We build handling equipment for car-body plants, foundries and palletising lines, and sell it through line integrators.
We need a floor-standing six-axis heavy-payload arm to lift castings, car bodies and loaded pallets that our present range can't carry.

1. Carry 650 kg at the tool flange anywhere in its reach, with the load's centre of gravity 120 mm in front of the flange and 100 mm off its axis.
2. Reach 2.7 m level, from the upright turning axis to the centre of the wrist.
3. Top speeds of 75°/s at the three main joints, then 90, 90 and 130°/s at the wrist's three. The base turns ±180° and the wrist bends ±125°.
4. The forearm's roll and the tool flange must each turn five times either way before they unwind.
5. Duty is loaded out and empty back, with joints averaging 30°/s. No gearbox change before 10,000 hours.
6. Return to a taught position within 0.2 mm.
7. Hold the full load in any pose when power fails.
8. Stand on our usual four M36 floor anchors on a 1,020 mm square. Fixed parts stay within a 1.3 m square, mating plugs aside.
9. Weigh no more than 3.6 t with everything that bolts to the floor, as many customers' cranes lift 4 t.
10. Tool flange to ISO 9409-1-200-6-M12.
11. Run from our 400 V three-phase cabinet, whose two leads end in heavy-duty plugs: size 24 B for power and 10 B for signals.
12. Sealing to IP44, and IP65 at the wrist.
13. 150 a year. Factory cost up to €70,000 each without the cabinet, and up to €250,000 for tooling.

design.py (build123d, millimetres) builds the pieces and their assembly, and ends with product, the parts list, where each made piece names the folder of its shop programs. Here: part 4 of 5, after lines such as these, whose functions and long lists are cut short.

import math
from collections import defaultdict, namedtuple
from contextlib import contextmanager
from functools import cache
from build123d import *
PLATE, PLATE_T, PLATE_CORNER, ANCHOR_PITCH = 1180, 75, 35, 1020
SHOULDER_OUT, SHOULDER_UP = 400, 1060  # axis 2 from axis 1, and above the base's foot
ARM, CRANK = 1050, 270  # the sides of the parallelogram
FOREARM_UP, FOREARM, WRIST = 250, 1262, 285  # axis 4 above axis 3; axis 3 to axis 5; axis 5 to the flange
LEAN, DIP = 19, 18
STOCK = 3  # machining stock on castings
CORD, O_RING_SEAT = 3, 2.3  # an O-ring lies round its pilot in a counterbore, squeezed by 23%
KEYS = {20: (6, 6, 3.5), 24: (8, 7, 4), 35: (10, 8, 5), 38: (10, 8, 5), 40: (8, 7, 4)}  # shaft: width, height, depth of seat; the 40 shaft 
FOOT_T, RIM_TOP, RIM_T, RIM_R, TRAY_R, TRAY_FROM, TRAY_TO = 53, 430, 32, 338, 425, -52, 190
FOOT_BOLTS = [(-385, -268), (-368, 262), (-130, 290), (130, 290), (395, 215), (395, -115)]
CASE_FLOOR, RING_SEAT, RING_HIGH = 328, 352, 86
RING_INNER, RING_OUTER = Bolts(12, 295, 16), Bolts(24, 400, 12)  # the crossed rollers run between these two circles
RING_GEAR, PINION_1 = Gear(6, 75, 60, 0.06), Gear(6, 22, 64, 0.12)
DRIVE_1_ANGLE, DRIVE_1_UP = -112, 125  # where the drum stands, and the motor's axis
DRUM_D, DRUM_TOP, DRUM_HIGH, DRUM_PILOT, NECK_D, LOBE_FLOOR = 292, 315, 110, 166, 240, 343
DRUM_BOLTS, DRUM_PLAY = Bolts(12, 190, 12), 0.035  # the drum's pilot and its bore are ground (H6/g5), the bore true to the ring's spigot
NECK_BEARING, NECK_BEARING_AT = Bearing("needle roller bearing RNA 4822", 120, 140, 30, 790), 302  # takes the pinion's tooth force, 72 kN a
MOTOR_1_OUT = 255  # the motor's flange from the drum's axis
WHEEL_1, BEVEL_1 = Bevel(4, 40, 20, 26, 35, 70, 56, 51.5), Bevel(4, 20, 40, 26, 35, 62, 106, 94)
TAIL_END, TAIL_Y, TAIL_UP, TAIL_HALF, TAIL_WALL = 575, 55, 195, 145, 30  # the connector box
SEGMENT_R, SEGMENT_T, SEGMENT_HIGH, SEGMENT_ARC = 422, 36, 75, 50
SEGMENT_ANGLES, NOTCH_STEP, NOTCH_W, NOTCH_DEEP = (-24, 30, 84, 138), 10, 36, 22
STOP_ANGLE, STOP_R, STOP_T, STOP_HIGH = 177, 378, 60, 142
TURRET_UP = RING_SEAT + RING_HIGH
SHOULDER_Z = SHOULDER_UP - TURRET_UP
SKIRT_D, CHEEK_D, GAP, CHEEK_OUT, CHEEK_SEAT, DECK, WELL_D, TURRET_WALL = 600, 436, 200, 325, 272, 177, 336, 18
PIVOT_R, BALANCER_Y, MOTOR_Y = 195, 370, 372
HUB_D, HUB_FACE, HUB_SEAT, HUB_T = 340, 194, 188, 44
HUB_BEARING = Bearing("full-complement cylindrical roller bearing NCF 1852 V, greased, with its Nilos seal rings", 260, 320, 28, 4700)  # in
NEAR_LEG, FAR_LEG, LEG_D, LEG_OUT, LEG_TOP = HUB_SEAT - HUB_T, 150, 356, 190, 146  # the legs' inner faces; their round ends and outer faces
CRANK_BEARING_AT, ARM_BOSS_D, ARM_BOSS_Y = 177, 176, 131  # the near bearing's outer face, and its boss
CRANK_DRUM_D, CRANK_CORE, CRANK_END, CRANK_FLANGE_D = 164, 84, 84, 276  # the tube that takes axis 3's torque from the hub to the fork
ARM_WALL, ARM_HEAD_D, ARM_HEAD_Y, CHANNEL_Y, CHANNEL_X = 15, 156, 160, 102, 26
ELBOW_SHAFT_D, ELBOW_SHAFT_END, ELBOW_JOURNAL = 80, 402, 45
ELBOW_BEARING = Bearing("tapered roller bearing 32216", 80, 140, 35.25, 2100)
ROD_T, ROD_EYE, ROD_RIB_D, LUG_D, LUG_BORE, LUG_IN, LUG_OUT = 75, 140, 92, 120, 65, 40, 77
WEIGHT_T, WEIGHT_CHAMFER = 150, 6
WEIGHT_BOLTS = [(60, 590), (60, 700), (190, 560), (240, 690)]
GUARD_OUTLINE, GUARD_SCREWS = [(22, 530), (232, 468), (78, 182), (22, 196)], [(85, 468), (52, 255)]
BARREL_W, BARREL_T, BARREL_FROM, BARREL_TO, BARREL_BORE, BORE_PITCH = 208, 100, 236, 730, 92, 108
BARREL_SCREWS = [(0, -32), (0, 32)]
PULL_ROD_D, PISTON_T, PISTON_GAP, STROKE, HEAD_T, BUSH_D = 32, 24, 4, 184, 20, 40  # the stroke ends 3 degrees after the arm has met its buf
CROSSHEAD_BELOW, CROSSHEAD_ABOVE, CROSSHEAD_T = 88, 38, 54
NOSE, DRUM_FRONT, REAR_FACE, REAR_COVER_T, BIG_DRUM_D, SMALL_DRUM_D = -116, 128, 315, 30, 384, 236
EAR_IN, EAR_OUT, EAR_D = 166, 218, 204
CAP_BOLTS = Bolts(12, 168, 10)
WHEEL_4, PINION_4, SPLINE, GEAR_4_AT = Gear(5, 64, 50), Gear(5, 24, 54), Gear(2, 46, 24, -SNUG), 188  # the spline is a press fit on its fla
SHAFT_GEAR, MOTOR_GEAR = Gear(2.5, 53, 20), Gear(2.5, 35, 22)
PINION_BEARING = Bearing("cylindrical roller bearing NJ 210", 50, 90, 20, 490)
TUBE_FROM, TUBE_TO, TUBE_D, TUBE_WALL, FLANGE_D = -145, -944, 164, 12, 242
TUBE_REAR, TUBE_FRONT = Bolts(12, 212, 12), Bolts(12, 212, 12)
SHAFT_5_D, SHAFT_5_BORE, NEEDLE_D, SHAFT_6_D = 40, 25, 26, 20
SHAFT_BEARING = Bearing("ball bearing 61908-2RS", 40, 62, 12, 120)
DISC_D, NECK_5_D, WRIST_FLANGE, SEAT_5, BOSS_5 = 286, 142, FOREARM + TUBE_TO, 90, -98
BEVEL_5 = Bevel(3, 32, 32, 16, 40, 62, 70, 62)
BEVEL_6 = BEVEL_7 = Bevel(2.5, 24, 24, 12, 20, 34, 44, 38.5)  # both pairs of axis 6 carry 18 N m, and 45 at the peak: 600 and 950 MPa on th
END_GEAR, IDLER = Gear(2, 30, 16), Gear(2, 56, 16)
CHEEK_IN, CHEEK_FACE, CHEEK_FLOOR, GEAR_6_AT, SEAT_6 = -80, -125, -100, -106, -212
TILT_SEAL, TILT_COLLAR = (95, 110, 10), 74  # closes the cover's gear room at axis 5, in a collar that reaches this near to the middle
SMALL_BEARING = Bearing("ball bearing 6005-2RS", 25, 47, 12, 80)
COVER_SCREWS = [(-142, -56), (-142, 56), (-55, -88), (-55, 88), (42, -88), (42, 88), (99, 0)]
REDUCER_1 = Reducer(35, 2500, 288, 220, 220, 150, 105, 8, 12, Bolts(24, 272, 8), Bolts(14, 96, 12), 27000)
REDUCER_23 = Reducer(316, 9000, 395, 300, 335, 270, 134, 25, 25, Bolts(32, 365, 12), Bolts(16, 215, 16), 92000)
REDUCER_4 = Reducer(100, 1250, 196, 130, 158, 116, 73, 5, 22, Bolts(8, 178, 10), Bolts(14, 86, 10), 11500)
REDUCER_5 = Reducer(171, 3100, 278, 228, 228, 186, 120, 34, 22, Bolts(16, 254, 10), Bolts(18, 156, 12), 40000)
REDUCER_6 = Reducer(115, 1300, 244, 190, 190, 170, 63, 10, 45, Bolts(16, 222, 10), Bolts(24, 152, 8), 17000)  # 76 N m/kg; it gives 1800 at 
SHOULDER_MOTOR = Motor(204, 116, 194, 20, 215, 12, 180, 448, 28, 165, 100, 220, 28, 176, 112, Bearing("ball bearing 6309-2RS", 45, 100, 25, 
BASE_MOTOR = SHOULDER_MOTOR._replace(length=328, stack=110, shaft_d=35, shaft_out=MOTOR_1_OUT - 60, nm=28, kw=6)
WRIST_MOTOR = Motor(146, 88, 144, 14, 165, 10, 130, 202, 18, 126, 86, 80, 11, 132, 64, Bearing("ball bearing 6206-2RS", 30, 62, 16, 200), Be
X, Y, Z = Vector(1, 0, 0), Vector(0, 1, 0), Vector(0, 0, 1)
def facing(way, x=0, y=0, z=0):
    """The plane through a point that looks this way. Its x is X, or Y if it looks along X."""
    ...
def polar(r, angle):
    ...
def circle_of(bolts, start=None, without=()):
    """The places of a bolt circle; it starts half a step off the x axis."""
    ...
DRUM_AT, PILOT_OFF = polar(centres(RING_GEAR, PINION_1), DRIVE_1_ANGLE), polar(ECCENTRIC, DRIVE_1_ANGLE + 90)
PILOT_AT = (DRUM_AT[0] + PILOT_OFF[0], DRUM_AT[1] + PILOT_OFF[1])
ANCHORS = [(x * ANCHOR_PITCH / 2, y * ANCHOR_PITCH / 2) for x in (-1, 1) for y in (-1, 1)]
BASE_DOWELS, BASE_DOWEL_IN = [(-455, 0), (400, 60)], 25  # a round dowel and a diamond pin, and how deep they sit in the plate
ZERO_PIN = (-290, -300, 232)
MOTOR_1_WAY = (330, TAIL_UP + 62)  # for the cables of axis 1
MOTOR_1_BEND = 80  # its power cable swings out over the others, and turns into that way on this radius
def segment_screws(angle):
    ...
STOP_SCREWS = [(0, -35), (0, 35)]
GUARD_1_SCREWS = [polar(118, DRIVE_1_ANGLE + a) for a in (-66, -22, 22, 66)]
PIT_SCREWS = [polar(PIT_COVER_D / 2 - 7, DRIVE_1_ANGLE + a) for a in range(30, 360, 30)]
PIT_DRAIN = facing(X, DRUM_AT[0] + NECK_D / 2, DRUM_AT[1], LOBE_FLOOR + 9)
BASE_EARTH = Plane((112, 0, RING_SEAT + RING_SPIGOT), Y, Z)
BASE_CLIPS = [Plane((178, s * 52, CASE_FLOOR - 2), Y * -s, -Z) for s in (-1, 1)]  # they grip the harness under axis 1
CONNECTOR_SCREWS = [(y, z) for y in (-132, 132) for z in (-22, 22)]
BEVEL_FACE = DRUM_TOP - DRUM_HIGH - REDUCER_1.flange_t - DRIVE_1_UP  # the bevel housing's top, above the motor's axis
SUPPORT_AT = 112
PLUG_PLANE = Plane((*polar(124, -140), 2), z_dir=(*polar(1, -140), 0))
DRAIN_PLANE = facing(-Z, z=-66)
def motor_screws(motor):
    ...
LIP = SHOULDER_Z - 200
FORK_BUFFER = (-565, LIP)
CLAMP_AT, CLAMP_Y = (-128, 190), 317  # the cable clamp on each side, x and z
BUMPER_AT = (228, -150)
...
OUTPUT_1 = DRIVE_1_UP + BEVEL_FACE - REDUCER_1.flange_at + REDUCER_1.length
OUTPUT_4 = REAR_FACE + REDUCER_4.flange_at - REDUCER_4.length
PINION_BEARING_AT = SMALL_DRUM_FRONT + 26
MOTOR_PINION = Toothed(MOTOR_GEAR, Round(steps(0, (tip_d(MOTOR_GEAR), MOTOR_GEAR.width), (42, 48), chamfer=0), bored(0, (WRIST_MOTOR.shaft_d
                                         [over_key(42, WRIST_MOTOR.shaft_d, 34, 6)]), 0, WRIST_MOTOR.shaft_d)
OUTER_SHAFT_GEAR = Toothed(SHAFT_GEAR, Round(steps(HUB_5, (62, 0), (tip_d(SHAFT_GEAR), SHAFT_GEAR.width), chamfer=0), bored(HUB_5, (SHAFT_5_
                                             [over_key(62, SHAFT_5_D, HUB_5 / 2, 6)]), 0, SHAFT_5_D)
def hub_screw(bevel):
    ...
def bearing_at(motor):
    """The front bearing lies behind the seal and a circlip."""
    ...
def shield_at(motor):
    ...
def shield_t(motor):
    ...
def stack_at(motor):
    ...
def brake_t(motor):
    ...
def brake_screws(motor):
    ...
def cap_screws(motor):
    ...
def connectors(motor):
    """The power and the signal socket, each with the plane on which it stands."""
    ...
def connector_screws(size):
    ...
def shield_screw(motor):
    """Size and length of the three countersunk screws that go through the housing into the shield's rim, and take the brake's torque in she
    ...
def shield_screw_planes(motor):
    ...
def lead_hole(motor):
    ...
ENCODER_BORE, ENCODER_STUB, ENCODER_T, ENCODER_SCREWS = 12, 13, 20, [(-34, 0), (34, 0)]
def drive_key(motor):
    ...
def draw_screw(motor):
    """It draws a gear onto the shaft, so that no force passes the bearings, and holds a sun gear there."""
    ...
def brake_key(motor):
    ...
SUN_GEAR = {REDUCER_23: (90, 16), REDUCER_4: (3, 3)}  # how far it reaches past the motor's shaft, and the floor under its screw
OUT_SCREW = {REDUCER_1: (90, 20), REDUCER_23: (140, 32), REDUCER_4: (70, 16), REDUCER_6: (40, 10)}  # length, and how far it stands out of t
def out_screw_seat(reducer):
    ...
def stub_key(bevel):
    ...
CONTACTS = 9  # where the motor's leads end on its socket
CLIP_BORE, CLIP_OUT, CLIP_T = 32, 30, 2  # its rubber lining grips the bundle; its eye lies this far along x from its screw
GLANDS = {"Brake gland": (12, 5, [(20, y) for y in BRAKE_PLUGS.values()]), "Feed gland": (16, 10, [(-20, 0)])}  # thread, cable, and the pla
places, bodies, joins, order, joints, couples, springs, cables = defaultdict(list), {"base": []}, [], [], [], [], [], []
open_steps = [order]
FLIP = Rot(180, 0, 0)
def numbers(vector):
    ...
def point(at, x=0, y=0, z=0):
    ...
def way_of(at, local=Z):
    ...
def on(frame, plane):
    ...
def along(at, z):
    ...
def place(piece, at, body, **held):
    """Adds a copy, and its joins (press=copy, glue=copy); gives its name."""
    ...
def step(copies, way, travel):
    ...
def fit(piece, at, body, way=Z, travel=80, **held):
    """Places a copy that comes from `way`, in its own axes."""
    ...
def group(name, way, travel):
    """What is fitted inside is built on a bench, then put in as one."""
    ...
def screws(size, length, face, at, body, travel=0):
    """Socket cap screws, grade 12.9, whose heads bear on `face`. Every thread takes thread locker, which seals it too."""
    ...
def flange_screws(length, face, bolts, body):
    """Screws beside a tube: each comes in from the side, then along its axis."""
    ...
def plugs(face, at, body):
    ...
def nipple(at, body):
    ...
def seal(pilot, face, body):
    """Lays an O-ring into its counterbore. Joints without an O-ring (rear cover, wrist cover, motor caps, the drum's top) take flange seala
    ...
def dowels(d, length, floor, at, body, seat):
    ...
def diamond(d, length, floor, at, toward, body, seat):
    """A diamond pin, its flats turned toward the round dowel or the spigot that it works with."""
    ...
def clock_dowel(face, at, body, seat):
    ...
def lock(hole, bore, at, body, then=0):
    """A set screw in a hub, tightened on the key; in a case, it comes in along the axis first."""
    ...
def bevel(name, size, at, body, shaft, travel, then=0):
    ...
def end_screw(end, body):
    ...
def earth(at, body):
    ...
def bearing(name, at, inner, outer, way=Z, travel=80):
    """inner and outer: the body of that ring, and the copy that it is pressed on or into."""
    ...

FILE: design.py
def key(size, shaft, body, then=None):
    d, z, length = size
    width, high, deep = KEYS[d]
    at = on(shaft, Plane((d / 2 - deep, 0, z), Z, X))
    copy = place(f"Key {width}x{high}x{length}", at, body)
    if then is None:
        step([copy], way_of(at), 15)
    else:
        open_steps[-1].append({"put": [copy], "path": [numbers(way_of(at) * (deep + 2)), numbers(way_of(shaft) * then)]})


def meshed(a, teeth_a, b, teeth_b):
    """The place b, turned about its axis until its teeth stand in the gaps of the gear at a."""
    def bearing_to(gear, mate):
        p = (gear.inverse() * along(mate, 50)).position
        angle = math.degrees(math.atan2(p.Y, p.X))
        return angle, way_of(gear, Vector(*polar(1, angle + 90)))

    (angle_a, way_a), (angle_b, way_b) = bearing_to(a, b), bearing_to(b, a)
    phase = 0.5 + math.copysign(1, way_a.dot(way_b)) * (angle_a * teeth_a / 360 % 1)
    return b * Rot(0, 0, (angle_b - phase * 360 / teeth_b) % (360 / teeth_b))


def hinge(name, parent, child, at, **more):
    joints.append({"name": name, "type": "hinge", "on": parent, "moves": child, "at": point(at), "axis": numbers(way_of(at)), **more})


def couple(follows, drive, ratio, between, **more):
    couples.append({"follows": follows, "drive": drive, "ratio": ratio, "between": between, **more})


BASE = Pos(0, 0, PLATE_T)
TURRET = along(BASE, TURRET_UP)
SHOULDER = TURRET * Pos(-SHOULDER_OUT, 0, SHOULDER_Z)
LOWER_ARM, CRANK_FRAME = SHOULDER * Rot(0, -LEAN, 0), SHOULDER * Rot(0, -DIP, 0)
HOUSING = Pos(along(LOWER_ARM, ARM).position) * Rot(0, -DIP, 0)
ROD = Pos((CRANK_FRAME * Pos(CRANK, 0, 0)).position) * Rot(0, -LEAN, 0)
FOREARM_AXIS = on(HOUSING, AXIS_4)
WRIST_CENTRE = HOUSING * Pos(-FOREARM, 0, FOREARM_UP)
MOTORS = {1: ("Base motor", BASE_MOTOR), 2: ("Shoulder motor", SHOULDER_MOTOR), 3: ("Shoulder motor", SHOULDER_MOTOR), 4: ("Wrist motor", WRIST_MOTOR), 5: ("Wrist motor", WRIST_MOTOR), 6: ("Wrist motor", WRIST_MOTOR)}
servos = {}


def servo(axis, at, shaft_at, body):
    """Builds the motor of an axis; gives its shaft."""
    (kind, motor), spins = MOTORS[axis], f"rotor {axis}"
    size, back = "Wrist motor" if motor is WRIST_MOTOR else "Main motor", shield_at(motor)
    brake_at, reach = back + shield_t(motor), motor.length
    housing = fit(f"{kind} housing", at, body)
    windings = fit(f"{kind} stator", along(at, stack_at(motor)), body, travel=reach, glue=housing)
    with group(f"rotor of axis {axis}", way_of(at), reach + motor.shaft_out + 10):
        shaft = fit(f"{kind} shaft", shaft_at, spins)
        magnets = fit(f"{kind} rotor", along(shaft_at, stack_at(motor)), spins, travel=reach, press=shaft)
        _, race_ring = bearing(f"{size} rear bearing", along(shaft_at, back), (spins, shaft), (body, None), travel=120)
        key(brake_key(motor), shaft_at, spins)
    fit(f"{size} shield", along(at, back), body, travel=motor.tail + 20, press=race_ring)
    thread, length = shield_screw(motor)
    for plane in shield_screw_planes(motor):
        fit(f"Countersunk screw M{thread}x{length}", on(at, plane), body, travel=length + 5)
    bearing(f"{size} front bearing", along(shaft_at, bearing_at(motor)), (spins, shaft), (body, housing), -Z, motor.shaft_out + 40)
    fit(f"{size} circlip", along(at, bearing_at(motor)), body, -Z, motor.shaft_out + 20, snap=housing)
    fit(f"{size} seal", along(at, -5), body, -Z, motor.shaft_out + 20, press=housing)
    step([place(f"{size} brake", along(at, brake_at), body), place(f"{size} brake disc", along(shaft_at, brake_at), spins, press=shaft)], way_of(at), motor.tail)
    screws(5, 30, along(at, brake_at + 20), brake_screws(motor), body)
    encoder = along(at, brake_at + brake_t(motor))
    step([place("Encoder", encoder, body), place("Encoder board", encoder, body), place("Encoder hub", encoder, spins)], way_of(at), 50)
    screws(5, 12, along(encoder, ENCODER_STUB + 3), [(0, 0)], spins)
    screws(3, 8, along(encoder, 2), ENCODER_SCREWS, body)
    fit(f"{size} cap", along(at, motor.length), body, travel=30)
    screws(5, 20, along(at, motor.length + 11), cap_screws(motor), body)
    for plug, plane in connectors(motor):
        fit(plug.name, on(at, plane), body, travel=20)
        screws(plug.screw, 2 * plug.screw, on(at, plane.offset(3)), connector_screws(plug), body)
    hinge(spins, body, spins, shaft_at)
    servos[axis] = (at, body, [windings, magnets])
    return shaft


def bolt_servo(axis):
    at, body, _ = servos[axis]
    motor = MOTORS[axis][1]
    screws(motor.screw, 30 if motor is WRIST_MOTOR else 40, along(at, motor.flange_t), motor_screws(motor), body, travel=motor.length + 70)


def reducer(name, case_at, carrier_at, fixed, turning, stub=None, way=Z, travel=100):
    """Case and carrier of a cycloidal reducer, and its input shaft (place, body) if it has its own."""
    parts = [place(f"{name} case", case_at, fixed), place(f"{name} carrier", carrier_at, turning)]
    if stub:
        parts.append(place(f"{name} input", *stub))
    step(parts, way_of(case_at, way), travel)
    return parts


def sun_gear(name, size, motor, at, body, shaft):
    gear = fit(name, at, body, -Z, 60, press=shaft)
    floor, screw = SUN_GEAR[size][1], draw_screw(motor)
    screws(screw, 16 if motor is WRIST_MOTOR else 40, along(at, -motor.shaft_out - floor) * FLIP, [(0, 0)], body, travel=120)
    return gear


def output_screws(size, carrier_at, body):
    screws(size.out_bolts.size, OUT_SCREW[size][0], along(carrier_at, out_screw_seat(size)) * FLIP, circle_of(size.out_bolts), body)


def base_and_axis_1():
    fit("Floor plate", Pos(), "base")
    step([place("Anchor washer", Pos(x, y, PLATE_T), "base") for x, y in ANCHORS], Z, 20)
    step([place("Anchor screw", Pos(x, y, PLATE_T + 6), "base") for x, y in ANCHORS], Z, 100)
    pin_floor = Pos(0, 0, PLATE_T - BASE_DOWEL_IN)
    dowels(20, 45, pin_floor, BASE_DOWELS[:1], "base", "Floor plate-1")
    diamond(20, 45, pin_floor, BASE_DOWELS[1], BASE_DOWELS[0], "base", "Floor plate-1")
    drum = BASE * Pos(*DRUM_AT)
    apex, ring_at = along(drum, DRIVE_1_UP), along(BASE, RING_SEAT)
    pinion_at = meshed(ring_at, RING_GEAR.teeth, drum, PINION_1.teeth)
    case_z = OUTPUT_1 - REDUCER_1.length
    with group("foot", Z, 60):
        base = fit("Base", BASE, "base")
        with group("drive of axis 1", -Z, 440):
            _, carrier, stub = reducer("Turret reducer", along(drum, case_z), along(pinion_at, case_z), "base", "pinion 1", (apex, "input 1"))
            fit(f"O-ring {REDUCER_1.body}x{CORD}", along(drum, DRUM_TOP - DRUM_HIGH + O_RING_SEAT / 2), "base", travel=100)
            shell = fit("Reducer drum", along(drum, DRUM_TOP - DRUM_HIGH), "base", travel=100)
            fit("Neck bearing", along(drum, NECK_BEARING_AT), "base", travel=50, press=shell)
            fit("Neck seal", along(drum, NECK_BEARING_AT + NECK_BEARING.width), "base", travel=20, press=shell)
            pinion = fit("Turret pinion", along(pinion_at, OUTPUT_1), "pinion 1", travel=70)
            output_screws(REDUCER_1, along(pinion_at, case_z), "pinion 1")
            key(stub_key(WHEEL_1), apex, "input 1")
            wheel = bevel("Turret bevel wheel", WHEEL_1, apex, "input 1", stub, 40)
            fit(f"O-ring {REDUCER_1.body}x{CORD}", along(apex, BEVEL_FACE - O_RING_SEAT / 2), "base", -Z, 60)
            housing = fit("Bevel housing", apex, "base", -Z, 60)
            screws(8, 140, along(drum, DRUM_TOP), circle_of(REDUCER_1.case_bolts), "base")
            fit("Oil plug", on(apex, PLUG_PLANE), "base", travel=25)
            plugs(on(apex, DRAIN_PLANE), [(0, 0)], "base")
        screws(12, 50, BASE * Pos(*PILOT_AT, LOBE_FLOOR), circle_of(DRUM_BOLTS), "base")
        nipple(on(along(drum, DRUM_TOP - DRUM_HIGH), NECK_NIPPLE), "base")
        plugs(on(BASE, PIT_DRAIN), [(0, 0)], "base")
        for clip in BASE_CLIPS:
            harness_clip_at(on(BASE, clip), "base")
        fit("Stop block", BASE * Rot(0, 0, STOP_ANGLE) * facing(X, STOP_R - STOP_T / 2, 0, RIM_TOP).location, "base", Y, 20)
        screws(16, 55, along(BASE * Rot(0, 0, STOP_ANGLE) * Pos(STOP_R, 0), RIM_TOP - RIM_T + 2) * FLIP, STOP_SCREWS, "base")
    screws(24, 60, along(BASE, FOOT_T - 26), FOOT_BOLTS[:2], "base")
    screws(24, 90, along(BASE, FOOT_T), FOOT_BOLTS[2:], "base")
    fit("Zeroing pin", BASE * Pos(*ZERO_PIN), "base", travel=30, press=base)
    earth(on(BASE, BASE_EARTH), "base")
    fit("Base grommet", on(BASE, facing(-Y, MOTOR_1_WAY[0], TAIL_Y - TAIL_HALF + TAIL_WALL, MOTOR_1_WAY[1])), "base", travel=45, snap=base)
    fit("Pinion cover", along(BASE, RIM_TOP), "base", travel=20)
    screws(6, 12, along(drum, RIM_TOP + PINION_COVER_T), GUARD_1_SCREWS, "base")
    screws(5, 20, along(BASE, RIM_TOP + PINION_COVER_T), PIT_SCREWS, "base")
    nipple(BASE * Pos(*GREASE_1_AT, RIM_TOP + PINION_COVER_T), "base")
    for angle in SEGMENT_ANGLES:
        segment = along(BASE, RIM_TOP) * Rot(0, 0, angle)
        fit("Stop segment", segment, "base", travel=20)
        screws(12, 75, along(segment, SEGMENT_HIGH - NOTCH_DEEP), segment_screws(0), "base")
    panel = on(BASE, facing(X, TAIL_END + STOCK, TAIL_Y, TAIL_UP + 36))
    fit("Connector plate", panel, "base", travel=20)
    screws(6, 16, along(panel, CONNECTOR_PLATE_T), CONNECTOR_SCREWS, "base")
    for name, (x, pitch) in SOCKETS.items():
        fit(name, panel * Pos(x, 0, CONNECTOR_PLATE_T), "base", travel=20)
        screws(4, 8, panel * Pos(x, 0, CONNECTOR_PLATE_T + 4), socket_screws(pitch), "base")
    bevel_at = meshed(apex, WHEEL_1.teeth, on(apex, facing(X)), BEVEL_1.teeth)
    shaft_at = along(bevel_at, MOTOR_1_OUT)
    seal(BASE_MOTOR.pilot, on(apex, facing(X, MOTOR_1_OUT)), "base")
    with group("motor of axis 1", X, 230):
        shaft = servo(1, on(apex, facing(X, MOTOR_1_OUT)) * Rot(0, 0, 180), shaft_at, "base")
        bearing("Support bearing", along(bevel_at, SUPPORT_AT), ("rotor 1", shaft), ("base", housing), -Z, 90)
        key(drive_key(BASE_MOTOR), shaft_at, "rotor 1")
        driver = bevel("Turret bevel pinion", BEVEL_1, bevel_at, "rotor 1", shaft, 60)
    bolt_servo(1)
    with group("turret", Z, 120):
        turret = fit("Turret", TURRET, "turret")
        fit("Pit seal", TURRET, "turret", -Z, 20, press=turret)
        clock_dowel(on(TURRET, facing(-Z)), RING_PIN, "turret", turret)
        rings = [place("Slewing inner ring", ring_at, "base"), place("Slewing gear ring", ring_at, "turret")]
        step(rings, -Z, 20)
        screws(RING_OUTER.size, 90, along(ring_at, 23) * FLIP, circle_of(RING_OUTER), "turret")
    screws(16, 100, along(ring_at, RING_HIGH - 8), circle_of(RING_INNER), "base")
    hinge("axis 1", "base", "turret", BASE, range=[-180, 180])
    hinge("pinion 1", "base", "pinion 1", along(drum, OUTPUT_1))
    hinge("input 1", "base", "input 1", apex)
    couple("pinion 1", "axis 1", -RING_GEAR.teeth / PINION_1.teeth, [pinion, rings[1]])
    couple("input 1", "pinion 1", REDUCER_1.ratio, [stub, carrier], unit=True)
    couple("rotor 1", "input 1", -WHEEL_1.teeth / BEVEL_1.teeth, [driver, wheel])


BOX = TURRET * Pos(*BOARD_AT, DECK) * Rot(0, 180, 0)
BOARD = along(BOX, 20)
TURRET_CLIP = TURRET * Pos(*WELL_SCREWS[0], DECK + WELL_COVER_T) * Rot(0, 0, 90)


def turret_fittings():
    deck = along(TURRET, DECK)
    with group("well cover", Z, 100):
        cover = fit("Well cover", deck, "turret")
        fit("Grommet", deck, "turret", travel=20, snap=cover)
        step([place("Pillar", deck * Pos(BOARD_AT[0] + x, BOARD_AT[1] + y, -20), "turret") for x, y in BOARD_SCREWS], -Z, 10)
        screws(4, 12, deck * Pos(*BOARD_AT, WELL_COVER_T), BOARD_SCREWS, "turret")
        fit("Brake board", BOARD, "turret", travel=20)
        screws(4, 8, along(BOARD, BOARD_SIZE[2]), BOARD_SCREWS, "turret")
        fit("Brake box", BOX, "turret", travel=50)
        screws(4, 12, deck * Pos(*BOARD_AT, WELL_COVER_T), BOX_SCREWS, "turret")
        for name, (*_, at) in GLANDS.items():
            step([place(name, BOX * Pos(x, y, BOX_SIZE[2]), "turret") for x, y in at], -Z, 15)
    screws(10, 25, along(deck, WELL_COVER_T), WELL_SCREWS[1:], "turret")
    fit("Turret harness clip", TURRET_CLIP, "turret", travel=20)
    screws(10, 25, along(TURRET_CLIP, CLIP_T), [(0, 0)], "turret")
    earth(on(TURRET, TURRET_EARTH), "turret")
    for name, at, holes in (("Fork buffer", TURRET * Pos(FORK_BUFFER[0], 0, LIP), [(0, -45), (0, 45)]), ("Turret bumper", deck * Pos(*BUMPER_AT), [(0, -22), (0, 22)])):
        fit(name, at, "turret", travel=20)
        screws(10, 30, along(at, 15), holes, "turret")
    fit("Arm buffer", on(TURRET, STOP_PAD), "turret", travel=20)
    screws(8, 20, on(TURRET, STOP_PAD.offset(8)), STOP_PAD_SCREWS, "turret", travel=40)
    for s in (-1, 1):
        hood = TURRET * Pos(CLAMP_AT[0], s * CLAMP_Y, CLAMP_AT[1]) * Rot(0, 0, 90 + 90 * s)
        fit("Cable hood", hood, "turret", -Y, 30)
        screws(6, 45, along(hood, 35), CLAMP_SCREWS, "turret")


UPPER_CLIP = on(LOWER_ARM, OUTLET_CLIP) * Rot(0, 0, 180)


def harness_clip_at(at, body):
    fit("Arm harness clip", at, body, travel=20)
    screws(8, 16, along(at, CLIP_T), [(0, 0)], body)


def shoulder():
    with group("lower arm", way_of(LOWER_ARM), 450):
        arm = fit("Lower arm", LOWER_ARM, "lower arm")
        fit("Edge guard", on(LOWER_ARM, OUTLET.offset(-OUTLET_WALL)), "lower arm", travel=35, snap=arm)
        earth(on(LOWER_ARM, ARM_EARTH), "lower arm")
        harness_clip_at(UPPER_CLIP, "lower arm")
        # The crank comes up between the legs, and its hub is pushed sideways into the far one.
        crank = place("Crank", CRANK_FRAME, "crank")
        open_steps[-1].append({"put": [crank], "path": [numbers(Y * (FAR_LEG - HUB_SEAT - CRANK_PILOT_L - 1.5)), numbers(way_of(LOWER_ARM) * -340)]})
        for clip in ARM_CLIPS:
            harness_clip_at(on(LOWER_ARM, clip), "lower arm")
        bearing("Hub bearing", on(CRANK_FRAME, facing(Y, y=HUB_SEAT - HUB_BEARING.width)), ("crank", crank), ("lower arm", arm), travel=50)
        end = on(CRANK_FRAME, facing(-Y, y=-CRANK_END))
        pin = fit("Crank pin", end, "crank", travel=200, press=crank)
        bearing("Crank bearing", along(end, PIN_COLLAR_TO), ("crank", pin), ("lower arm", arm), travel=70)
        fit("Crank washer", along(end, CRANK_BEARING_AT - CRANK_END), "crank", travel=30)
        screws(10, 25, along(end, CRANK_BEARING_AT - CRANK_END + PIN_WASHER_T), [(0, 0)], "crank")
    input_y = PLATE_SEAT + REDUCER_23.flange_at
    for s, axis, frame, body in ((-1, 2, LOWER_ARM, "lower arm"), (1, 3, CRANK_FRAME, "crank")):
        seat, carrier_at = on(TURRET, cheek_plane(s)), on(frame, facing(Y * -s, y=s * input_y))
        _, carrier = reducer("Shoulder reducer", along(seat, input_y - CHEEK_SEAT) * Rot(0, 180, 0), carrier_at, "turret", body, way=-Z, travel=150)
        output_screws(REDUCER_23, carrier_at, body)
        plate = along(seat, REDUCER_23.flange_t)
        fit(f"O-ring {REDUCER_23.pilot}x{CORD}", along(plate, O_RING_SEAT / 2), "turret", travel=40)
        lid = fit("Motor plate", plate, "turret", travel=50)
        dowels(8, 30, along(plate, BRACKET_SEAT - 16), BRACKET_DOWELS, "turret", lid)
        plugs(along(plate, PORT_FACE), PLATE_PORTS, "turret")
        screws(12, 65, along(plate, PLATE_FLANGE), SHOULDER_BOLTS, "turret")
        at = along(seat, MOTOR_Y - CHEEK_SEAT)
        seal(SHOULDER_MOTOR.pilot, at, "turret")
        with group(f"motor of axis {axis}", Y * s, 140):
            shaft = servo(axis, at, at, "turret")
            key(drive_key(SHOULDER_MOTOR), at, f"rotor {axis}")
            sun = sun_gear("Shoulder reducer input", REDUCER_23, SHOULDER_MOTOR, at, f"rotor {axis}", shaft)
        bolt_servo(axis)
        couple(f"rotor {axis}", "axis 2" if axis == 2 else "crank", REDUCER_23.ratio, [sun, carrier], unit=True)
    # Axis 2 is +75 to -60 from upright, with a buffer beyond each end.
    hinge("axis 2", "turret", "lower arm", on(SHOULDER, facing(-Y)), range=[-60 - LEAN, 75 - LEAN])
    hinge("crank", "turret", "crank", on(SHOULDER, facing(-Y)))


def at_motor(axis, z=0):
    return FOREARM_AXIS * Pos(*motor_at(axis), z)


BEVEL_AXIS = along(FOREARM_AXIS, -FOREARM)


def drive_shafts():
    """The two concentric shafts of axes 5 and 6, in their holder; gives them and their bevel gears."""
    with group("drive shafts", way_of(FOREARM_AXIS, -Z), 1290):
        outer = fit("Outer drive shaft", FOREARM_AXIS, "shaft 5")
        holder = fit("Pinion holder", BEVEL_AXIS, "forearm", -Z, 320)
        bearing("Shaft bearing", along(BEVEL_AXIS, HOLDER_TAIL - SHAFT_BEARING.width), ("shaft 5", outer), ("forearm", holder), Z, 1200)
        fit("Holder seal", along(BEVEL_AXIS, HOLDER_TAIL + HOLDER_SEAL - 0.5) * FLIP, "forearm", -Z, 1200, press=holder)
        bearing("Shaft bearing", along(BEVEL_AXIS, HOLDER_END), ("shaft 5", outer), ("forearm", holder), -Z)
        fit("Shaft spacer", along(BEVEL_AXIS, BEVEL_5.back), "shaft 5", -Z, 70)
        key(SHAFT_5.keys[0], FOREARM_AXIS, "shaft 5")
        tilt_bevel = bevel("Tilt bevel gear", BEVEL_5, BEVEL_AXIS, "shaft 5", outer, 60)
        with group("inner shaft", way_of(FOREARM_AXIS, -Z), 1580):
            inner = fit("Inner drive shaft", FOREARM_AXIS, "shaft 6")
            fit("Steady bush", along(FOREARM_AXIS, -460), "shaft 6", travel=790, glue=inner)
            fit("Needle bearing", along(FOREARM_AXIS, SHAFT_5_FROM + NEEDLE_SEAT - 20), "shaft 5", -Z, 90, press=outer)
            fit("Inner shaft seal", along(FOREARM_AXIS, SHAFT_5_FROM + NEEDLE_SEAT - 22) * FLIP, "shaft 5", Z, 70, press=outer)
            fit("Thrust ring", along(BEVEL_AXIS, BEVEL_6.back), "shaft 6", -Z, 40)
            key(SHAFT_6.keys[0], FOREARM_AXIS, "shaft 6")
            roll_bevel = bevel("Centre bevel gear", BEVEL_6, BEVEL_AXIS, "shaft 6", inner, 40)
        fit("Needle bearing", along(FOREARM_AXIS, SHAFT_5_TO - NEEDLE_SEAT), "shaft 5", travel=90, press=outer)
        fit("Inner shaft seal", along(FOREARM_AXIS, SHAFT_5_TO - NEEDLE_SEAT + 22), "shaft 5", travel=70, press=outer)
    return outer, inner, tilt_bevel, roll_bevel

def forearm():
    axis, rear = FOREARM_AXIS, way_of(FOREARM_AXIS)
    housing = fit("Elbow housing", HOUSING, "elbow")
    bearing("Spindle front bearing", along(axis, FRONT_BEARING_AT), ("forearm", "Spindle-1"), ("elbow", housing), -Z)
    fit("Spindle seal", along(axis, NOSE + 2), "elbow", -Z, 30, press=housing)
    spindle = fit("Spindle", axis, "forearm", -Z, 380)
    bearing("Spindle rear bearing", along(axis, REAR_SEAT), ("forearm", spindle), ("elbow", housing), travel=200)
    fit("Wheel spacer", along(axis, GEAR_4_AT - WHEEL_SPACER_L), "forearm", travel=170)
    wheel = fit("Forearm wheel", along(axis, GEAR_4_AT), "forearm", travel=170, press=spindle)
    bearing("Shaft bearing", along(axis, SPINDLE_END - SHAFT_BEARING.width), ("shaft 5", "Outer drive shaft-1"), ("forearm", spindle), travel=110)
    plate = fit("Spindle plate", along(axis, SPINDLE_END), "forearm", travel=90)
    fit("Gear case seal", along(axis, SPINDLE_END + 3), "forearm", travel=90, press=plate)
    screws(6, 25, along(axis, SPINDLE_END + 12), circle_of(SPINDLE_BOLTS), "forearm")
    bearing("Pinion bearing", at_motor(4, PINION_BEARING_AT), ("pinion 4", "Forearm pinion-1"), ("elbow", housing), -Z, 60)
    cap = at_motor(4, SMALL_DRUM_FRONT) * FLIP
    seal(PINION_BEARING.d, cap, "elbow")
    fit("Pinion cap", cap, "elbow", travel=35)
    screws(6, 16, along(cap, 7), circle_of(PINION_CAP_BOLTS), "elbow")
    tube_at = along(axis, TUBE_FROM) * FLIP
    fit(f"O-ring {TUBE_PILOT}x{CORD}", along(tube_at, O_RING_SEAT / 2), "forearm", travel=15)
    clock_dowel(tube_at, clock_pin(-1), "forearm", spindle)
    tube = fit("Forearm", tube_at, "forearm", travel=30)
    clock_dowel(along(tube_at, TUBE_L), clock_pin(-1), "forearm", tube)
    flange_screws(55, along(tube_at, 30), TUBE_REAR, "forearm")
    index = on(HOUSING, facing(-Y, *INDEX_AT))
    fit("Index plate", index, "elbow", travel=20)
    screws(6, 16, along(index, INDEX_T), INDEX_SCREWS, "elbow")
    harness_clip_at(on(HOUSING, ELBOW_CLIP), "elbow")
    outer, inner, tilt_bevel, roll_bevel = drive_shafts()
    fit("Shaft spacer", along(axis, SPINDLE_END), "shaft 5", travel=90)
    key(SHAFT_5.keys[1], axis, "shaft 5", then=80)
    shaft_gears = {5: fit("Outer shaft gear", along(axis, GEAR_5_AT), "shaft 5", travel=80, press=outer)}
    lock(OUTER_SHAFT_GEAR.blank.features[0], SHAFT_5_D, along(axis, GEAR_5_AT), "shaft 5", then=90)
    fit("Thrust ring", along(axis, GEAR_6_REAR - THRUST_T), "shaft 6", travel=50)
    key(SHAFT_6.keys[1], axis, "shaft 6", then=70)
    shaft_gears[6] = fit("Inner shaft gear", along(axis, GEAR_6_REAR), "shaft 6", travel=70, press=inner)
    end_screw(along(axis, GEAR_6_REAR + SHAFT_GEAR.width), "shaft 6")
    dowels(10, 40, along(axis, REAR_FACE - 18), REAR_DOWELS, "elbow", housing)
    pinion_at = meshed(axis, WHEEL_4.teeth, at_motor(4) * FLIP, PINION_4.teeth)
    input_z = -REAR_FACE - REDUCER_4.flange_at
    with group("rear cover", rear, 200):
        fit("Rear cover", along(axis, REAR_FACE), "elbow")
        case_at = along(at_motor(4) * FLIP, input_z)
        _, carrier = reducer("Forearm reducer", case_at, along(pinion_at, input_z), "elbow", "pinion 4", travel=20)
        screws(10, 40, along(case_at, REDUCER_4.flange_at + REDUCER_4.flange_t), circle_of(REDUCER_4.case_bolts), "elbow")
        pinion = fit("Forearm pinion", along(pinion_at, -OUTPUT_4), "pinion 4", travel=20)
        output_screws(REDUCER_4, along(pinion_at, input_z), "pinion 4")
    screws(8, 40, along(axis, REAR_FACE + REAR_COVER_T), REAR_SCREWS, "elbow")
    plugs(along(axis, REAR_FACE + REAR_COVER_T), REAR_PORTS, "elbow")
    for number in (4, 5, 6):
        spins, at = f"rotor {number}", at_motor(number, REAR_FACE + REAR_COVER_T)
        shaft_at = at if number == 4 else meshed(axis, SHAFT_GEAR.teeth, at, MOTOR_GEAR.teeth)
        seal(WRIST_MOTOR.pilot, at, "elbow")
        with group(f"motor of axis {number}", rear, 330):
            shaft = servo(number, at, shaft_at, "elbow")
            key(drive_key(WRIST_MOTOR), shaft_at, spins)
            if number == 4:
                sun = sun_gear("Forearm reducer input", REDUCER_4, WRIST_MOTOR, shaft_at, spins, shaft)
            else:
                end = along(shaft_at, -WRIST_MOTOR.shaft_out)
                end = end if number == 5 else along(end, 48) * FLIP
                driver = fit("Motor pinion", end, spins, -Z if number == 5 else Z, 60, press=shaft)
                lock(MOTOR_PINION.blank.features[0], WRIST_MOTOR.shaft_d, end, spins)
                couple(spins, f"shaft {number}", -SHAFT_GEAR.teeth / MOTOR_GEAR.teeth, [driver, shaft_gears[number]])
        bolt_servo(number)
    hinge("axis 4", "elbow", "forearm", axis, range=[-2700, 2700])
    hinge("pinion 4", "elbow", "pinion 4", at_motor(4, OUTPUT_4))
    # The wrist is a differential: motors 5 and 6 also turn with axis 4, and motor 6 with axis 5, and the controller adds those shares. Each couple follows one joint only
    for number in (5, 6):
        hinge(f"shaft {number}", "forearm", f"shaft {number}", axis)
    couple("pinion 4", "axis 4", -WHEEL_4.teeth / PINION_4.teeth, [pinion, wheel])
    couple("rotor 4", "pinion 4", REDUCER_4.ratio, [sun, carrier], unit=True)
    wrist(tilt_bevel, roll_bevel)


def wrist_cartridge(name, piece, gear_name, size, at, body, carrier, seat):
    """A short shaft with its bearings, pressed from outside against the shoulder in `seat`; gives the shaft and its bevel gear.
    That is wider than the seat: the cross shaft's is laid in its pocket first, the centre shaft's is pressed on from inside."""
    gear = fit(gear_name, at, body, X, 80, press=f"{name}-1") if piece is CROSS_SHAFT else None
    with group(name.lower(), -Y, 190):
        shaft = fit(name, at, body)
        bearing("Wrist bearing", along(at, 50), (body, shaft), (carrier, seat), -Z, 60)
        bearing("Wrist bearing", along(at, -BOSS_5 - SMALL_BEARING.width), (body, shaft), (carrier, seat), Z, 50)
        key(piece.keys[0], at, body)
    if piece is CROSS_SHAFT:
        lock(hub_screw(size), size.bore, at, body)
    else:
        gear = bevel(gear_name, size, at, body, shaft, 150, then=-150)
    face = on(WRIST_CENTRE, facing(-Y, 0 if piece is CENTRE_SHAFT else CROSS_AT, BOSS_5))
    fit("Bearing retainer", face, carrier, travel=35)
    screws(4, 10, along(face, RETAINER_T), RETAINER_SCREWS, carrier)
    key(piece.keys[1], at, body, then=30)
    hinge(body, carrier, body, along(at, 70))
    return shaft, gear


def wrist(tilt_bevel, roll_bevel):
    centre = WRIST_CENTRE
    input_5 = meshed(BEVEL_AXIS, BEVEL_5.teeth, on(centre, facing(Y)), BEVEL_5.teeth)
    centre_at = meshed(BEVEL_AXIS, BEVEL_6.teeth, on(centre, facing(-Y)), BEVEL_6.teeth)
    idler_at = meshed(centre_at, END_GEAR.teeth, on(centre, facing(-Y, IDLER_AT)), IDLER.teeth)
    cross_at = meshed(idler_at, IDLER.teeth, on(centre, facing(-Y, CROSS_AT)), END_GEAR.teeth) * Rot(0, 0, 180)
    input_6 = meshed(cross_at, BEVEL_7.teeth, on(centre, facing(-X, CROSS_AT)), BEVEL_7.teeth)
    with group("wrist", way_of(centre, -X), 320):
        body = fit("Wrist body", centre, "forearm")
        plugs(on(centre, facing(-Y, y=-DOME)), WRIST_PORTS, "forearm")
        for port in RIM_PORTS:
            plugs(on(centre, port), [(0, 0)], "forearm")
        centre_shaft, centre_bevel = wrist_cartridge("Centre shaft", CENTRE_SHAFT, "Centre bevel wheel", BEVEL_6, centre_at, "centre shaft", "forearm", body)
        case_5 = on(centre, facing(Y, y=SEAT_5 - REDUCER_5.flange_at))
        seal(HOLDER_D, on(centre, facing(X, WRIST_FLANGE)), "forearm")
        seal(REDUCER_5.pilot, along(case_5, REDUCER_5.flange_at), "forearm")
        with group("reducer of axis 5", Y, 80):
            _, carrier_5 = reducer("Tilt reducer", case_5, case_5, "forearm", "tilt")
            with group("input of axis 5", -Y, 120):
                stub_5 = fit("Tilt reducer input", input_5, "input 5")
                key(stub_key(BEVEL_5), input_5, "input 5")
                gear_5 = bevel("Tilt bevel wheel", BEVEL_5, input_5, "input 5", stub_5, 40)
        screws(10, 40, along(case_5, REDUCER_5.flange_at + REDUCER_5.flange_t), circle_of(REDUCER_5.case_bolts), "forearm")
        with group("tilt housing", -Y, 290):
            housing = fit("Tilt housing", centre, "tilt")
            plugs(on(centre, facing(-Y, IDLER_AT, CHEEK_FLOOR)), TILT_PORTS, "tilt")
            for port in POCKET_PORTS:
                plugs(on(centre, port), [(0, 0)], "tilt")
            fit("Tilt seal", on(centre, facing(-Y, y=-TILT_COLLAR - 0.5)), "tilt", travel=60, press=housing)
            bearing("Tilt bearing", on(centre, facing(Y, y=BOSS_5)), ("forearm", body), ("tilt", housing), -Z, 50)
            cross_shaft, cross_bevel = wrist_cartridge("Cross shaft", CROSS_SHAFT, "Flange bevel gear", BEVEL_7, cross_at, "cross shaft", "tilt", housing)
            case_6 = on(centre, facing(-X, SEAT_6 + REDUCER_6.flange_at))
            seal(REDUCER_6.pilot, along(case_6, REDUCER_6.flange_at), "tilt")
            with group("reducer of axis 6", way_of(case_6), 50):
                _, carrier_6 = reducer("Flange reducer", case_6, case_6, "tilt", "flange")
                fit("Tool flange", along(case_6, REDUCER_6.length), "flange", travel=20)
                output_screws(REDUCER_6, case_6, "flange")
                with group("input of axis 6", way_of(case_6, -Z), 65):
                    stub_6 = fit("Flange reducer input", input_6, "input 6")
                    key(stub_key(BEVEL_7), input_6, "input 6")
                    gear_6 = bevel("Flange bevel wheel", BEVEL_7, input_6, "input 6", stub_6, 30)
            screws(REDUCER_6.case_bolts.size, 30, on(centre, facing(X, -197)), [(x, -y) for x, y in CASE_6_BOLTS], "tilt")
            pin = fit("Idler pin", along(idler_at, -CHEEK_FLOOR), "tilt", travel=50, press=housing)
        arm_at = on(centre, facing(Y, y=SIDE_ARM_IN))
        fit("Side arm", arm_at, "tilt", travel=20)
        dowels(16, 50, along(arm_at, -26), SIDE_ARM_DOWELS, "tilt", housing)
        screws(12, 40, along(arm_at, SIDE_ARM_T), circle_of(REDUCER_5.out_bolts), "tilt")
        screws(16, 50, along(arm_at, SIDE_ARM_T), SIDE_ARM_SCREWS, "tilt")
        first = fit("Wrist gear", along(centre_at, -GEAR_6_AT), "centre shaft", travel=30, press=centre_shaft)
        last = fit("Wrist gear", along(cross_at, -GEAR_6_AT), "cross shaft", travel=30, press=cross_shaft)
        with group("idler", -Y, 30):
            idler = fit("Wrist idler", along(idler_at, -GEAR_6_AT), "idler")
            bearing("Idler bearing", along(idler_at, 1 - GEAR_6_AT), ("tilt", pin), ("idler", idler), -Z, 25)
            fit("Idler circlip", along(idler_at, 1 - GEAR_6_AT), "idler", -Z, 15, snap=idler)
        for at, turns in ((centre_at, "centre shaft"), (cross_at, "cross shaft")):
            end_screw(along(at, END_GEAR.width - GEAR_6_AT), turns)
        end_screw(along(idler_at, 21 - CHEEK_FLOOR), "tilt")
        cover = on(centre, facing(-Y, y=CHEEK_FACE))
        fit("Wrist cover", cover, "tilt", travel=20)
        screws(6, 20, along(cover, COVER_SEAT), COVER_SCREWS, "tilt")
        plugs(along(cover, 32), [COVER_PORT], "tilt")
        for turn in (0, 180):
            seat = centre * Rot(turn, 0, 0) * Pos(BUFFER_5_AT[0], 0, BUFFER_5_AT[1])
            fit("Wrist buffer", seat, "forearm", travel=40)
            screws(8, 20, along(seat, 10), [(0, -16), (0, 16)], "forearm")
    flange_screws(45, along(FOREARM_AXIS, TUBE_TO + 24), TUBE_FRONT, "forearm")
    hinge("axis 5", "forearm", "tilt", on(centre, facing(-Y)), range=[-125, 125])
    hinge("axis 6", "tilt", "flange", case_6, range=[-2700, 2700])
    hinge("input 5", "forearm", "input 5", along(input_5, 100))
    hinge("input 6", "tilt", "input 6", along(input_6, 50))
    hinge("idler", "tilt", "idler", along(idler_at, 114))
    couple("input 5", "axis 5", REDUCER_5.ratio, [stub_5, carrier_5], unit=True)
    couple("shaft 5", "input 5", -1, [tilt_bevel, gear_5])
    couple("input 6", "axis 6", REDUCER_6.ratio, [stub_6, carrier_6], unit=True)
    couple("cross shaft", "input 6", -1, [cross_bevel, gear_6])
    couple("idler", "cross shaft", -END_GEAR.teeth / IDLER.teeth, [idler, last])
    couple("centre shaft", "idler", -IDLER.teeth / END_GEAR.teeth, [first, idler])
    couple("shaft 6", "centre shaft", -1, [roll_bevel, centre_bevel])


def elbow_and_rod():
    with group("forearm", way_of(HOUSING), 260):
        forearm()
    pivot = on(HOUSING, facing(-Y))
    shaft = fit("Elbow shaft", pivot, "lower arm", travel=660, press="Lower arm-1")
    step([place("Set screw M12x35", on(LOWER_ARM, facing(X, ELBOW_SHAFT_D / 2 + 35, y, ARM)), "lower arm") for y, _ in ELBOW_SET_SCREWS], way_of(LOWER_ARM, X), 45)
    for s in (-1, 1):
        out = on(HOUSING, facing(Y * s))
        fit("Elbow spacer", along(out, ARM_HEAD_Y), "lower arm", travel=260)
        bearing("Elbow bearing", along(out, ELBOW_BEARING_AT), ("lower arm", shaft), ("elbow", "Elbow housing-1"), travel=250)
        fit(f"O-ring {ELBOW_BEARING.d}x{CORD}", along(out, EAR_OUT - O_RING_SEAT / 2), "elbow", travel=200)
        cap = fit("Elbow cap", along(out, EAR_OUT), "elbow", travel=220)
        screws(10, 30, along(out, EAR_OUT + 14), circle_of(CAP_BOLTS), "elbow")
        nipple(on(along(out, EAR_OUT), CAP_NIPPLE), "elbow")
        fit("Elbow seal", along(out, EAR_OUT + 20), "elbow", travel=180, press=cap)
    flat = on(ROD, Plane.XZ)
    with group("rod", way_of(HOUSING, (X - Z).normalized()), 300):
        rod = fit("Rod", along(flat, -ROD_T / 2), "rod")
        for number, (y, body) in enumerate(((0, "crank"), (ARM, "elbow")), 1):
            eye, rings = flat * Pos(0, y), ((body, f"Rod pin-{number}"), ("rod", rod))
            bearing("Rod bearing", along(eye * FLIP, ROD_SPACER_L / 2), *rings, travel=45)
            fit("Rod spacer", along(eye, -ROD_SPACER_L / 2), body, travel=50)
            bearing("Rod bearing", along(eye, ROD_SPACER_L / 2), *rings, travel=45)
        fit("Near counterweight", along(flat, ROD_T / 2), "rod", travel=20)
        fit("Counterweight filler", along(flat, -ROD_T / 2), "rod", -Z, 60)
        fit("Far counterweight", along(flat, -ROD_T / 2 - WEIGHT_T), "rod", -Z, 20)
        screws(20, 260, along(flat, -ROD_T / 2 - WEIGHT_T) * FLIP, [(x, -y) for x, y in WEIGHT_BOLTS], "rod")
        fit("Rod guard", along(flat, ROD_T / 2), "rod", travel=170)
        screws(10, 20, along(flat, ROD_T / 2 + GUARD_T), GUARD_SCREWS, "rod")
        fit("Rod guard", along(flat, -ROD_T / 2 - GUARD_T), "rod", -Z, 170)
        screws(10, 20, along(flat, -ROD_T / 2 - GUARD_T) * FLIP, [(x, -y) for x, y in GUARD_SCREWS], "rod")
    for frame, body in ((CRANK_FRAME, "crank"), (HOUSING, "elbow")):
        pin = on(frame, facing(-Y, CRANK, -LUG_OUT))
        fit("Rod pin", pin, body, travel=160)
        screws(8, 20, along(pin, 9), PIN_SCREWS, body)
        sleeve = on(frame, facing(Y, CRANK, ROD_T / 2))
        fit("Rod sleeve", sleeve, body, travel=45)
        screws(12, 30, along(sleeve, SLEEVE_L), [(0, 0)], body)
    # The controller measures axis 3 at the crank, -10 to -231 from upright, and keeps the arms 23 to 157 degrees apart. This hinge is that angle between the arms
    hinge("axis 3", "lower arm", "elbow", pivot, range=[LEAN - DIP - 67.5, LEAN - DIP + 67.5])
    hinge("rod", "crank", "rod", flat)


def balancer(s, name):
    barrel_body, rods = f"{name} barrel", f"{name} pull rods"
    way = ELBOW - PIVOT
    at = SHOULDER * Pos(PIVOT.X, s * BALANCER_Y, PIVOT.Y) * Rot(0, math.degrees(math.atan2(way.X, way.Y)), 0)
    with group(f"{name} balancer", Y * s, 80):
        foot = fit("Balancer foot", at, barrel_body)
        fit("Eye bush", on(at, facing(-Y, y=EYE_W / 2)), barrel_body, travel=50, press=foot)
        for plane in (EYE_NIPPLE, *BORE_NIPPLES):
            nipple(on(at, plane), barrel_body)
        fit("Balancer barrel", along(at, BARREL_FROM), barrel_body, travel=20)
        screws(16, 50, along(at, BARREL_FROM - FOOT_PLATE_T) * FLIP, BARREL_SCREWS, barrel_body)
        for number, (x, y) in enumerate(BORES, 1):
            bore = at * Pos(x, y, PISTON_TOP)
            with group(f"{name} piston {number}", way_of(at), 520):
                fit("Pull rod", bore, rods)
                fit("Piston", along(bore, -PISTON_T), rods, -Z, 20)
                screws(16, 35, along(bore, 16 - PISTON_T) * FLIP, [(0, 0)], rods)
            for piece in ("Inner spring", "Outer spring"):
                springs.append({"copy": fit(piece, bore, barrel_body, travel=580), "from": [barrel_body, point(bore, z=SPRING_L)], "to": [rods, point(bore)]})
        # A guarded press takes up the springs' preload, 134 mm or 5.3 kN, while the head is screwed on.
        with group(f"{name} balancer head", way_of(at), 160):
            head = fit("Balancer head", along(at, BARREL_TO), barrel_body)
            step([place("Guide bush", at * Pos(x, y, BARREL_TO), barrel_body, press=head) for x, y in BORES], way_of(at, -Z), 30)
        screws(16, 50, along(at, BARREL_TO + HEAD_T), BARREL_SCREWS, barrel_body)
        top = along(at, BALANCER_L)
        crosshead = fit("Crosshead", top, rods, travel=70)
        screws(16, 70, along(top, CROSSHEAD_ABOVE - 22), BORES, rods)
        fit("Crosshead bush", on(top, facing(-Y, y=CROSSHEAD_T / 2)), rods, travel=60, press=crosshead)
        nipple(on(top, CROSSHEAD_NIPPLE), rods)
    plate = along(on(TURRET, cheek_plane(s)), REDUCER_23.flange_t)
    outside = along(plate, BRACKET_SEAT + BRACKET_T)
    fit("Balancer bracket", along(plate, BRACKET_SEAT) if s < 0 else outside * Rot(0, 180, 0), "turret", Z * -s, 30)
    screws(10, 35, outside, BRACKET_SCREWS, "turret")
    screws(10, 12, outside, [(-s * x, y) for x, y in DRESS_SCREWS], "turret")
    fit("Pivot pin", plate * Pos(0, PIVOT_R), "turret", travel=90)
    screws(6, 16, outside * Pos(0, PIVOT_R, 5), PIVOT_SCREWS, "turret")
    end = on(HOUSING, facing(Y * s, y=s * ELBOW_SHAFT_END))
    fit("End washer", end, "lower arm", travel=20)
    screws(12, 30, along(end, 8), [(0, 0)], "lower arm")
    hinge(barrel_body, "turret", barrel_body, on(at, facing(-Y)))
    joints.append({"name": rods, "type": "slide", "on": barrel_body, "moves": rods, "at": point(at, z=BARREL_TO), "axis": numbers(way_of(at)), "range": [-PISTON_GAP, STROKE]})
    return {"between": [rods, "lower arm"], "at": point(top), "axis": [0, 1, 0]}


def via(body, frame, where, heading):
    return [body, point(frame, *where), numbers(way_of(frame, Vector(heading).normalized()))]


def cable(d, *through, finish="black rubber"):
    cables.append({"d": d, "finish": finish, "through": list(through)})


# Where each cable lies in a clip, which the bundle fills to two thirds: the wrist's power, feedback and brake cables and the earth wire; and under axis 1, those of the shoulder and the brakes' feed.
PACK = {(axis, kind): polar(r, 120 * axis + turn) for axis in (4, 5, 6) for kind, (r, turn) in enumerate(((6.4, 0), (11, 60), (13.3, 30)))}
EARTH_PACK, FEED_PACK = polar(13.3, -30), (0, 10.4)
PACK.update({(2, 0): (-7.9, 0), (3, 0): (7.9, 0), (2, 1): (-4, -11.2), (3, 1): (4, -11.2), (1, 2): PACK[4, 2]})


def in_clip(body, at, b, c, heading):
    return via(body, at, (CLIP_OUT + b, 0, CLIP_BORE / 2 + CLIP_T + c), Y * heading)


def under_axis_1(s, b, c):
    """From the base's tail through a clip, and in a hanging loop up the middle of axis 1, where it twists over 500 or more."""
    x, y = -c, s * (22 - b)
    return [via("base", BASE, (260, y + 12, TAIL_UP + 76 - c), (-1, -0.1, 0.4)), in_clip("base", on(BASE, BASE_CLIPS[s > 0]), b, c, s), via("base", BASE, (70, y, 236 - c), -X),
            via("base", BASE, (x, 0.8 * y, RING_SEAT - 30), Z)]


def up_the_arm(b, c):
    """From the turret's clip in a free loop to the arm's lower clip, and on inside the near leg. The loop touches no part of the hub at any lean."""
    lower, upper = (on(LOWER_ARM, clip) for clip in ARM_CLIPS)
    return [in_clip("turret", TURRET_CLIP, c, b, 1), via("turret", TURRET, (-208 - b, c - 126, 268), (0.1, 0, 1)), via("turret", TURRET, (-100 - b, c - 130, 400), (0.1, 0, 1)),
            via("turret", TURRET, (-200, c - 128, 488 - b), (-1, 0, 0.05)), in_clip("lower arm", lower, b, c, 1), via("lower arm", LOWER_ARM, (-92 - 0.85 * b, c - 120, -76 - b / 2), (-0.55, 0, 1)),
            in_clip("lower arm", upper, -b, c, -1), via("lower arm", LOWER_ARM, (-b - 86, c - 110, 170), (0, 0.1, 1)), via("lower arm", LOWER_ARM, (-b - 90, c - 105, 280), Z)]


def over_the_elbow(b, c):
    """Out of the arm's side, and in a free loop of 480 from the arm's clip to the elbow's, which are 140 to 425 apart. It keeps outside the counterweight's face."""
    return [via("lower arm", LOWER_ARM, (b - 40, c - 118, 520), (0.3, 0, 1)), via("lower arm", on(LOWER_ARM, OUTLET), (b, -c, -OUTLET_WALL / 2), (0, 0.6, 1)), in_clip("lower arm", UPPER_CLIP, -b, -c, -1),
            via("lower arm", LOWER_ARM, (b - 56, c - 280, 905), (-0.2, -0.3, 1)), via("elbow", HOUSING, (54 + b / 2, c - 294, -70 - b), (1, 0, 0.4)),
            in_clip("elbow", on(HOUSING, ELBOW_CLIP), b, -c, 1), via("elbow", HOUSING, (345, c - 170, 35 - b), (1, 0.5, 0.3))]


def lug(body, at, heading):
    return via(body, at, (0, 14, 3.6), Y * heading)


def harness():
    """Power, feedback and brake cables, from the base's sockets and the brake board to each motor; then the earth wire."""
    power_y, signal_y = (TAIL_Y + y for y, _ in SOCKETS.values())
    for axis, (at, body, _) in servos.items():
        motor = MOTORS[axis][1]
        (large, power), (small, signal) = ((size, on(at, plane)) for size, plane in connectors(motor))
        for kind, (d, size, plug, shift) in enumerate(((11 if axis > 3 else 16, large, power, 0), (8, small, signal, -2.6), (5, small, signal, 4.2))):
            a, spread, (b, c) = 17 * (axis - 3.5), 15 * (kind - 1), PACK.get((axis, kind), (0, 0))  # its place in the row of sockets and in the bundle
            socket_y = signal_y + 0.55 * a if kind else power_y + a
            way = [via("base", BASE, (TAIL_END + 7, socket_y, TAIL_UP + 38), -X), via("base", BASE, (400, socket_y, TAIL_UP + 50), -X)]
            if kind == 2:
                way = [via("turret", BOARD, (20, BRAKE_PLUGS[axis], 6), Z), via("turret", BOX, (20, BRAKE_PLUGS[axis], BOX_SIZE[2] + 18), Z), via("turret", TURRET, (52, 0.8 * a, 68), -X)]
            if axis == 1:
                if kind == 2:
                    way += [[body_name, where, [-v for v in heading]] for body_name, where, heading in under_axis_1(1, b, c)[::-1]]
                x, z = MOTOR_1_WAY[0] + (-7, 8, 8)[kind], MOTOR_1_WAY[1] + (0, 5, -6)[kind]
                if kind == 0:
                    way[1] = via("base", BASE, (x + MOTOR_1_BEND, MOTOR_1_BEND - 50, z + d), -X)
                way += [via("base", BASE, (x, y, z), -Y) for y in (-50, -96)] + [via("base", BASE, (290, -250, z + 26) if kind else (276, -188, z), -Y)]
            elif kind < 2:
                way += [*under_axis_1(1 if axis > 3 else -1, b, c), via("turret", TURRET, (-c, (16 if axis > 3 else -16) + b, 10), Z)]
            if axis in (2, 3):
                s = 1 if axis == 3 else -1
                x, z = CLAMP_AT[0] + (-5, 8, 8)[kind], CLAMP_AT[1] + (19, 23, 14)[kind]
                way += [via("turret", TURRET, (-70 + spread, s * 170, 110), Y * s), via("turret", TURRET, (x, s * 245, 180), (0, s, 2)), via("turret", TURRET, (x, s * 298, z), Y * s),
                        via("turret", TURRET, (x, s * 337, z), Y * s), via("turret", TURRET, (-215 + spread, s * 500, 390), (-0.6, s, 1.2))]
            elif axis > 3:
                way += [via("turret", TURRET, (b, c, z), Z) for z in (DECK - 20, DECK + 14)] + [via("turret", TURRET, (-42, c - 56, DECK + 76 + b), (-1, -1.3, 0)), *up_the_arm(b, c), *over_the_elbow(b, c)]
                if axis == 4:
                    way += [via("elbow", HOUSING, (385 + spread, -60, 62), Y), via("elbow", HOUSING, (385 + spread, 100, 62), Y), via("elbow", HOUSING, (385 + spread, 176, 160), Z)]
                if axis == 6:
                    way += [via("elbow", HOUSING, (410 + spread, -50, 56), (0.3, 1, 0))]
            cable(d, *way, via(body, plug, (shift, -2.5 * size.body, size.axis), Y), via(body, plug, (shift, -size.body / 2, size.axis), Y))
        edge, back, inside = lead_hole(motor)[1], shield_at(motor), (motor.room - motor.across) / 2 - 4
        brake_top, gap, plug_z = back + shield_t(motor) + brake_t(motor), 9 - motor.room / 2, connectors(motor)[0][1].origin.Z
        cable(8 if axis > 3 else 12, via(body, power, (0, 0, CONTACTS), -Z), via(body, power, (0, 0, inside), -Z), via(body, at, (-4, gap, plug_z - 8), (1, 0, -2)),
              via(body, at, (0, edge, back + shield_t(motor) + 2), -Z), via(body, at, (0, edge, back - 6), -Z))
        cable(4, via(body, signal, (-3, 0, CONTACTS), -Z), via(body, signal, (-3, 0, inside), -Z), via(body, at, (12, gap - 2, max(brake_top, plug_z) + 6), (0, 1, 3)),
              via(body, at, (0, -22, brake_top + ENCODER_T + 3.5), Y))
        cable(3, via(body, signal, (3, 0, CONTACTS), -Z), via(body, signal, (3, 0, inside), -Z), via(body, at, (8, 21 - motor.room / 2, brake_top - 6), Y))
    cable(10, via("base", BASE, (TAIL_END + 7, signal_y, TAIL_UP + 27), -X), via("base", BASE, (400, 70, TAIL_UP + 40), -X), *under_axis_1(-1, *FEED_PACK), via("turret", TURRET, (10, -12, -20), (0.3, 0, 1)),
          via("turret", BOX, (-20, 0, BOX_SIZE[2] + 60), -Z), via("turret", BOX, (-20, 0, BOX_SIZE[2] + 18), -Z), via("turret", BOARD, (-20, 0, 6), -Z))
    base_stud, turret_stud, (b, c) = on(BASE, BASE_EARTH), on(TURRET, TURRET_EARTH), EARTH_PACK
    for way in ([via("base", BASE, (TAIL_END + 7, power_y, TAIL_UP + 25), -X), via("base", BASE, (200, -20, TAIL_UP + 40), -X), via("base", BASE, (70, -50, RING_SEAT - 20), Z), lug("base", base_stud, -1)],
                [lug("base", base_stud, 1), via("base", BASE, (50, 40, RING_SEAT - 10), -Y), via("turret", TURRET, (30, 0, 0), Z), *(via("turret", TURRET, (b, c, z), Z) for z in (DECK - 20, DECK + 14)),
                 via("turret", TURRET, (120, 30, DECK + 30), X), lug("turret", turret_stud, -1)],
                [lug("turret", turret_stud, 1), via("turret", TURRET, (120, 20, DECK + 40), -X), via("turret", TURRET, (0, -95, DECK + 50), -X), *up_the_arm(b, c),
                 via("lower arm", LOWER_ARM, (CHANNEL_X - 8, 0, WINDOWS[0]), X), lug("lower arm", on(LOWER_ARM, ARM_EARTH), -1)]):
        cable(5, *way, finish="#8fb41e plastic")


base_and_axis_1()
turret_fittings()

shoulder()
elbow_and_rod()
loops = [{"between": ["rod", "elbow"], "at": point(ROD, z=ARM), "axis": [0, 1, 0]}, balancer(-1, "near"), balancer(1, "far")]
harness()


def tree(unsorted):
    """The joints, each after the one that carries it."""
    done, reached = [], {"base"}
    while ready := [j for j in unsorted if j["on"] in reached and j["moves"] not in reached]:
        done += ready
        reached |= {j["moves"] for j in ready}
    return done


# ================================================================ the list of pieces
SILVER, BLACK, STEEL, RUBBER = "#c9cbcd paint", "#242426 paint", "steel", "black rubber"
IRON, S355, C45, ALLOY, GEAR_STEEL = "ductile iron", "structural steel S355", "steel C45", "alloy steel 42CrMo4", "case-hardening steel 16MnCr5"
MADE = {
    (IRON, SILVER): ["Base", "Bevel housing", "Reducer drum", "Stop segment", "Turret", "Motor plate", "Lower arm", "Crank", "Elbow housing", "Forearm", "Wrist body", "Tilt housing",
                     "Balancer foot", "Crosshead"],
    (IRON, "cast iron"): ["Pinion holder"],
    (S355, "#6b665f paint"): ["Floor plate"],
    (S355, SILVER): ["Rod", "Near counterweight", "Far counterweight", "Counterweight filler", "Rod guard", "Balancer bracket", "Balancer head", "Side arm", "Stop block", "Pinion cover", "Well cover",
                     "Connector plate", "Index plate"],
    (S355, "zinc steel"): ["Bearing retainer"],
    (C45, SILVER): ["Elbow cap", "Pinion cap", "End washer", "Zeroing pin"],
    (C45, STEEL): ["Elbow spacer", "Wheel spacer", "Shaft spacer", "Spindle plate", "Rod sleeve", "Rod spacer", "Crank washer"],
    (ALLOY, STEEL): ["Elbow shaft", "Crank pin", "Rod pin", "Pivot pin", "Centre shaft", "Cross shaft", "Idler pin", "Base motor shaft", "Shoulder motor shaft", "Wrist motor shaft",
                     "Motor pinion", "Outer shaft gear", "Inner shaft gear"],
    (ALLOY, SILVER): ["Spindle"],
    (ALLOY, "chrome"): ["Pull rod"],
    (ALLOY, "blackened steel"): ["Tool flange"],
    ("hardened shaft steel", STEEL): ["Outer drive shaft", "Inner drive shaft"],
    (GEAR_STEEL, STEEL): ["Turret pinion", "Forearm pinion", "Forearm wheel", "Wrist gear", "Wrist idler"],
    ("spring steel", "blackened steel"): ["Outer spring", "Inner spring"],
    ("phosphor bronze", "bronze"): ["Eye bush", "Crosshead bush", "Guide bush", "Steady bush", "Piston"],
    ("aluminium A356", BLACK): ["Base motor housing", "Shoulder motor housing", "Wrist motor housing", "Main motor cap", "Wrist motor cap"],
    ("aluminium A356", SILVER): ["Wrist cover"],
    ("aluminium 6061-T6", "aluminium"): ["Main motor shield", "Wrist motor shield"],
    ("aluminium 6061-T6", SILVER): ["Rear cover"],
    ("aluminium 6063-T6", SILVER): ["Balancer barrel"],
    ("FR4", "green"): ["Brake board"],
}
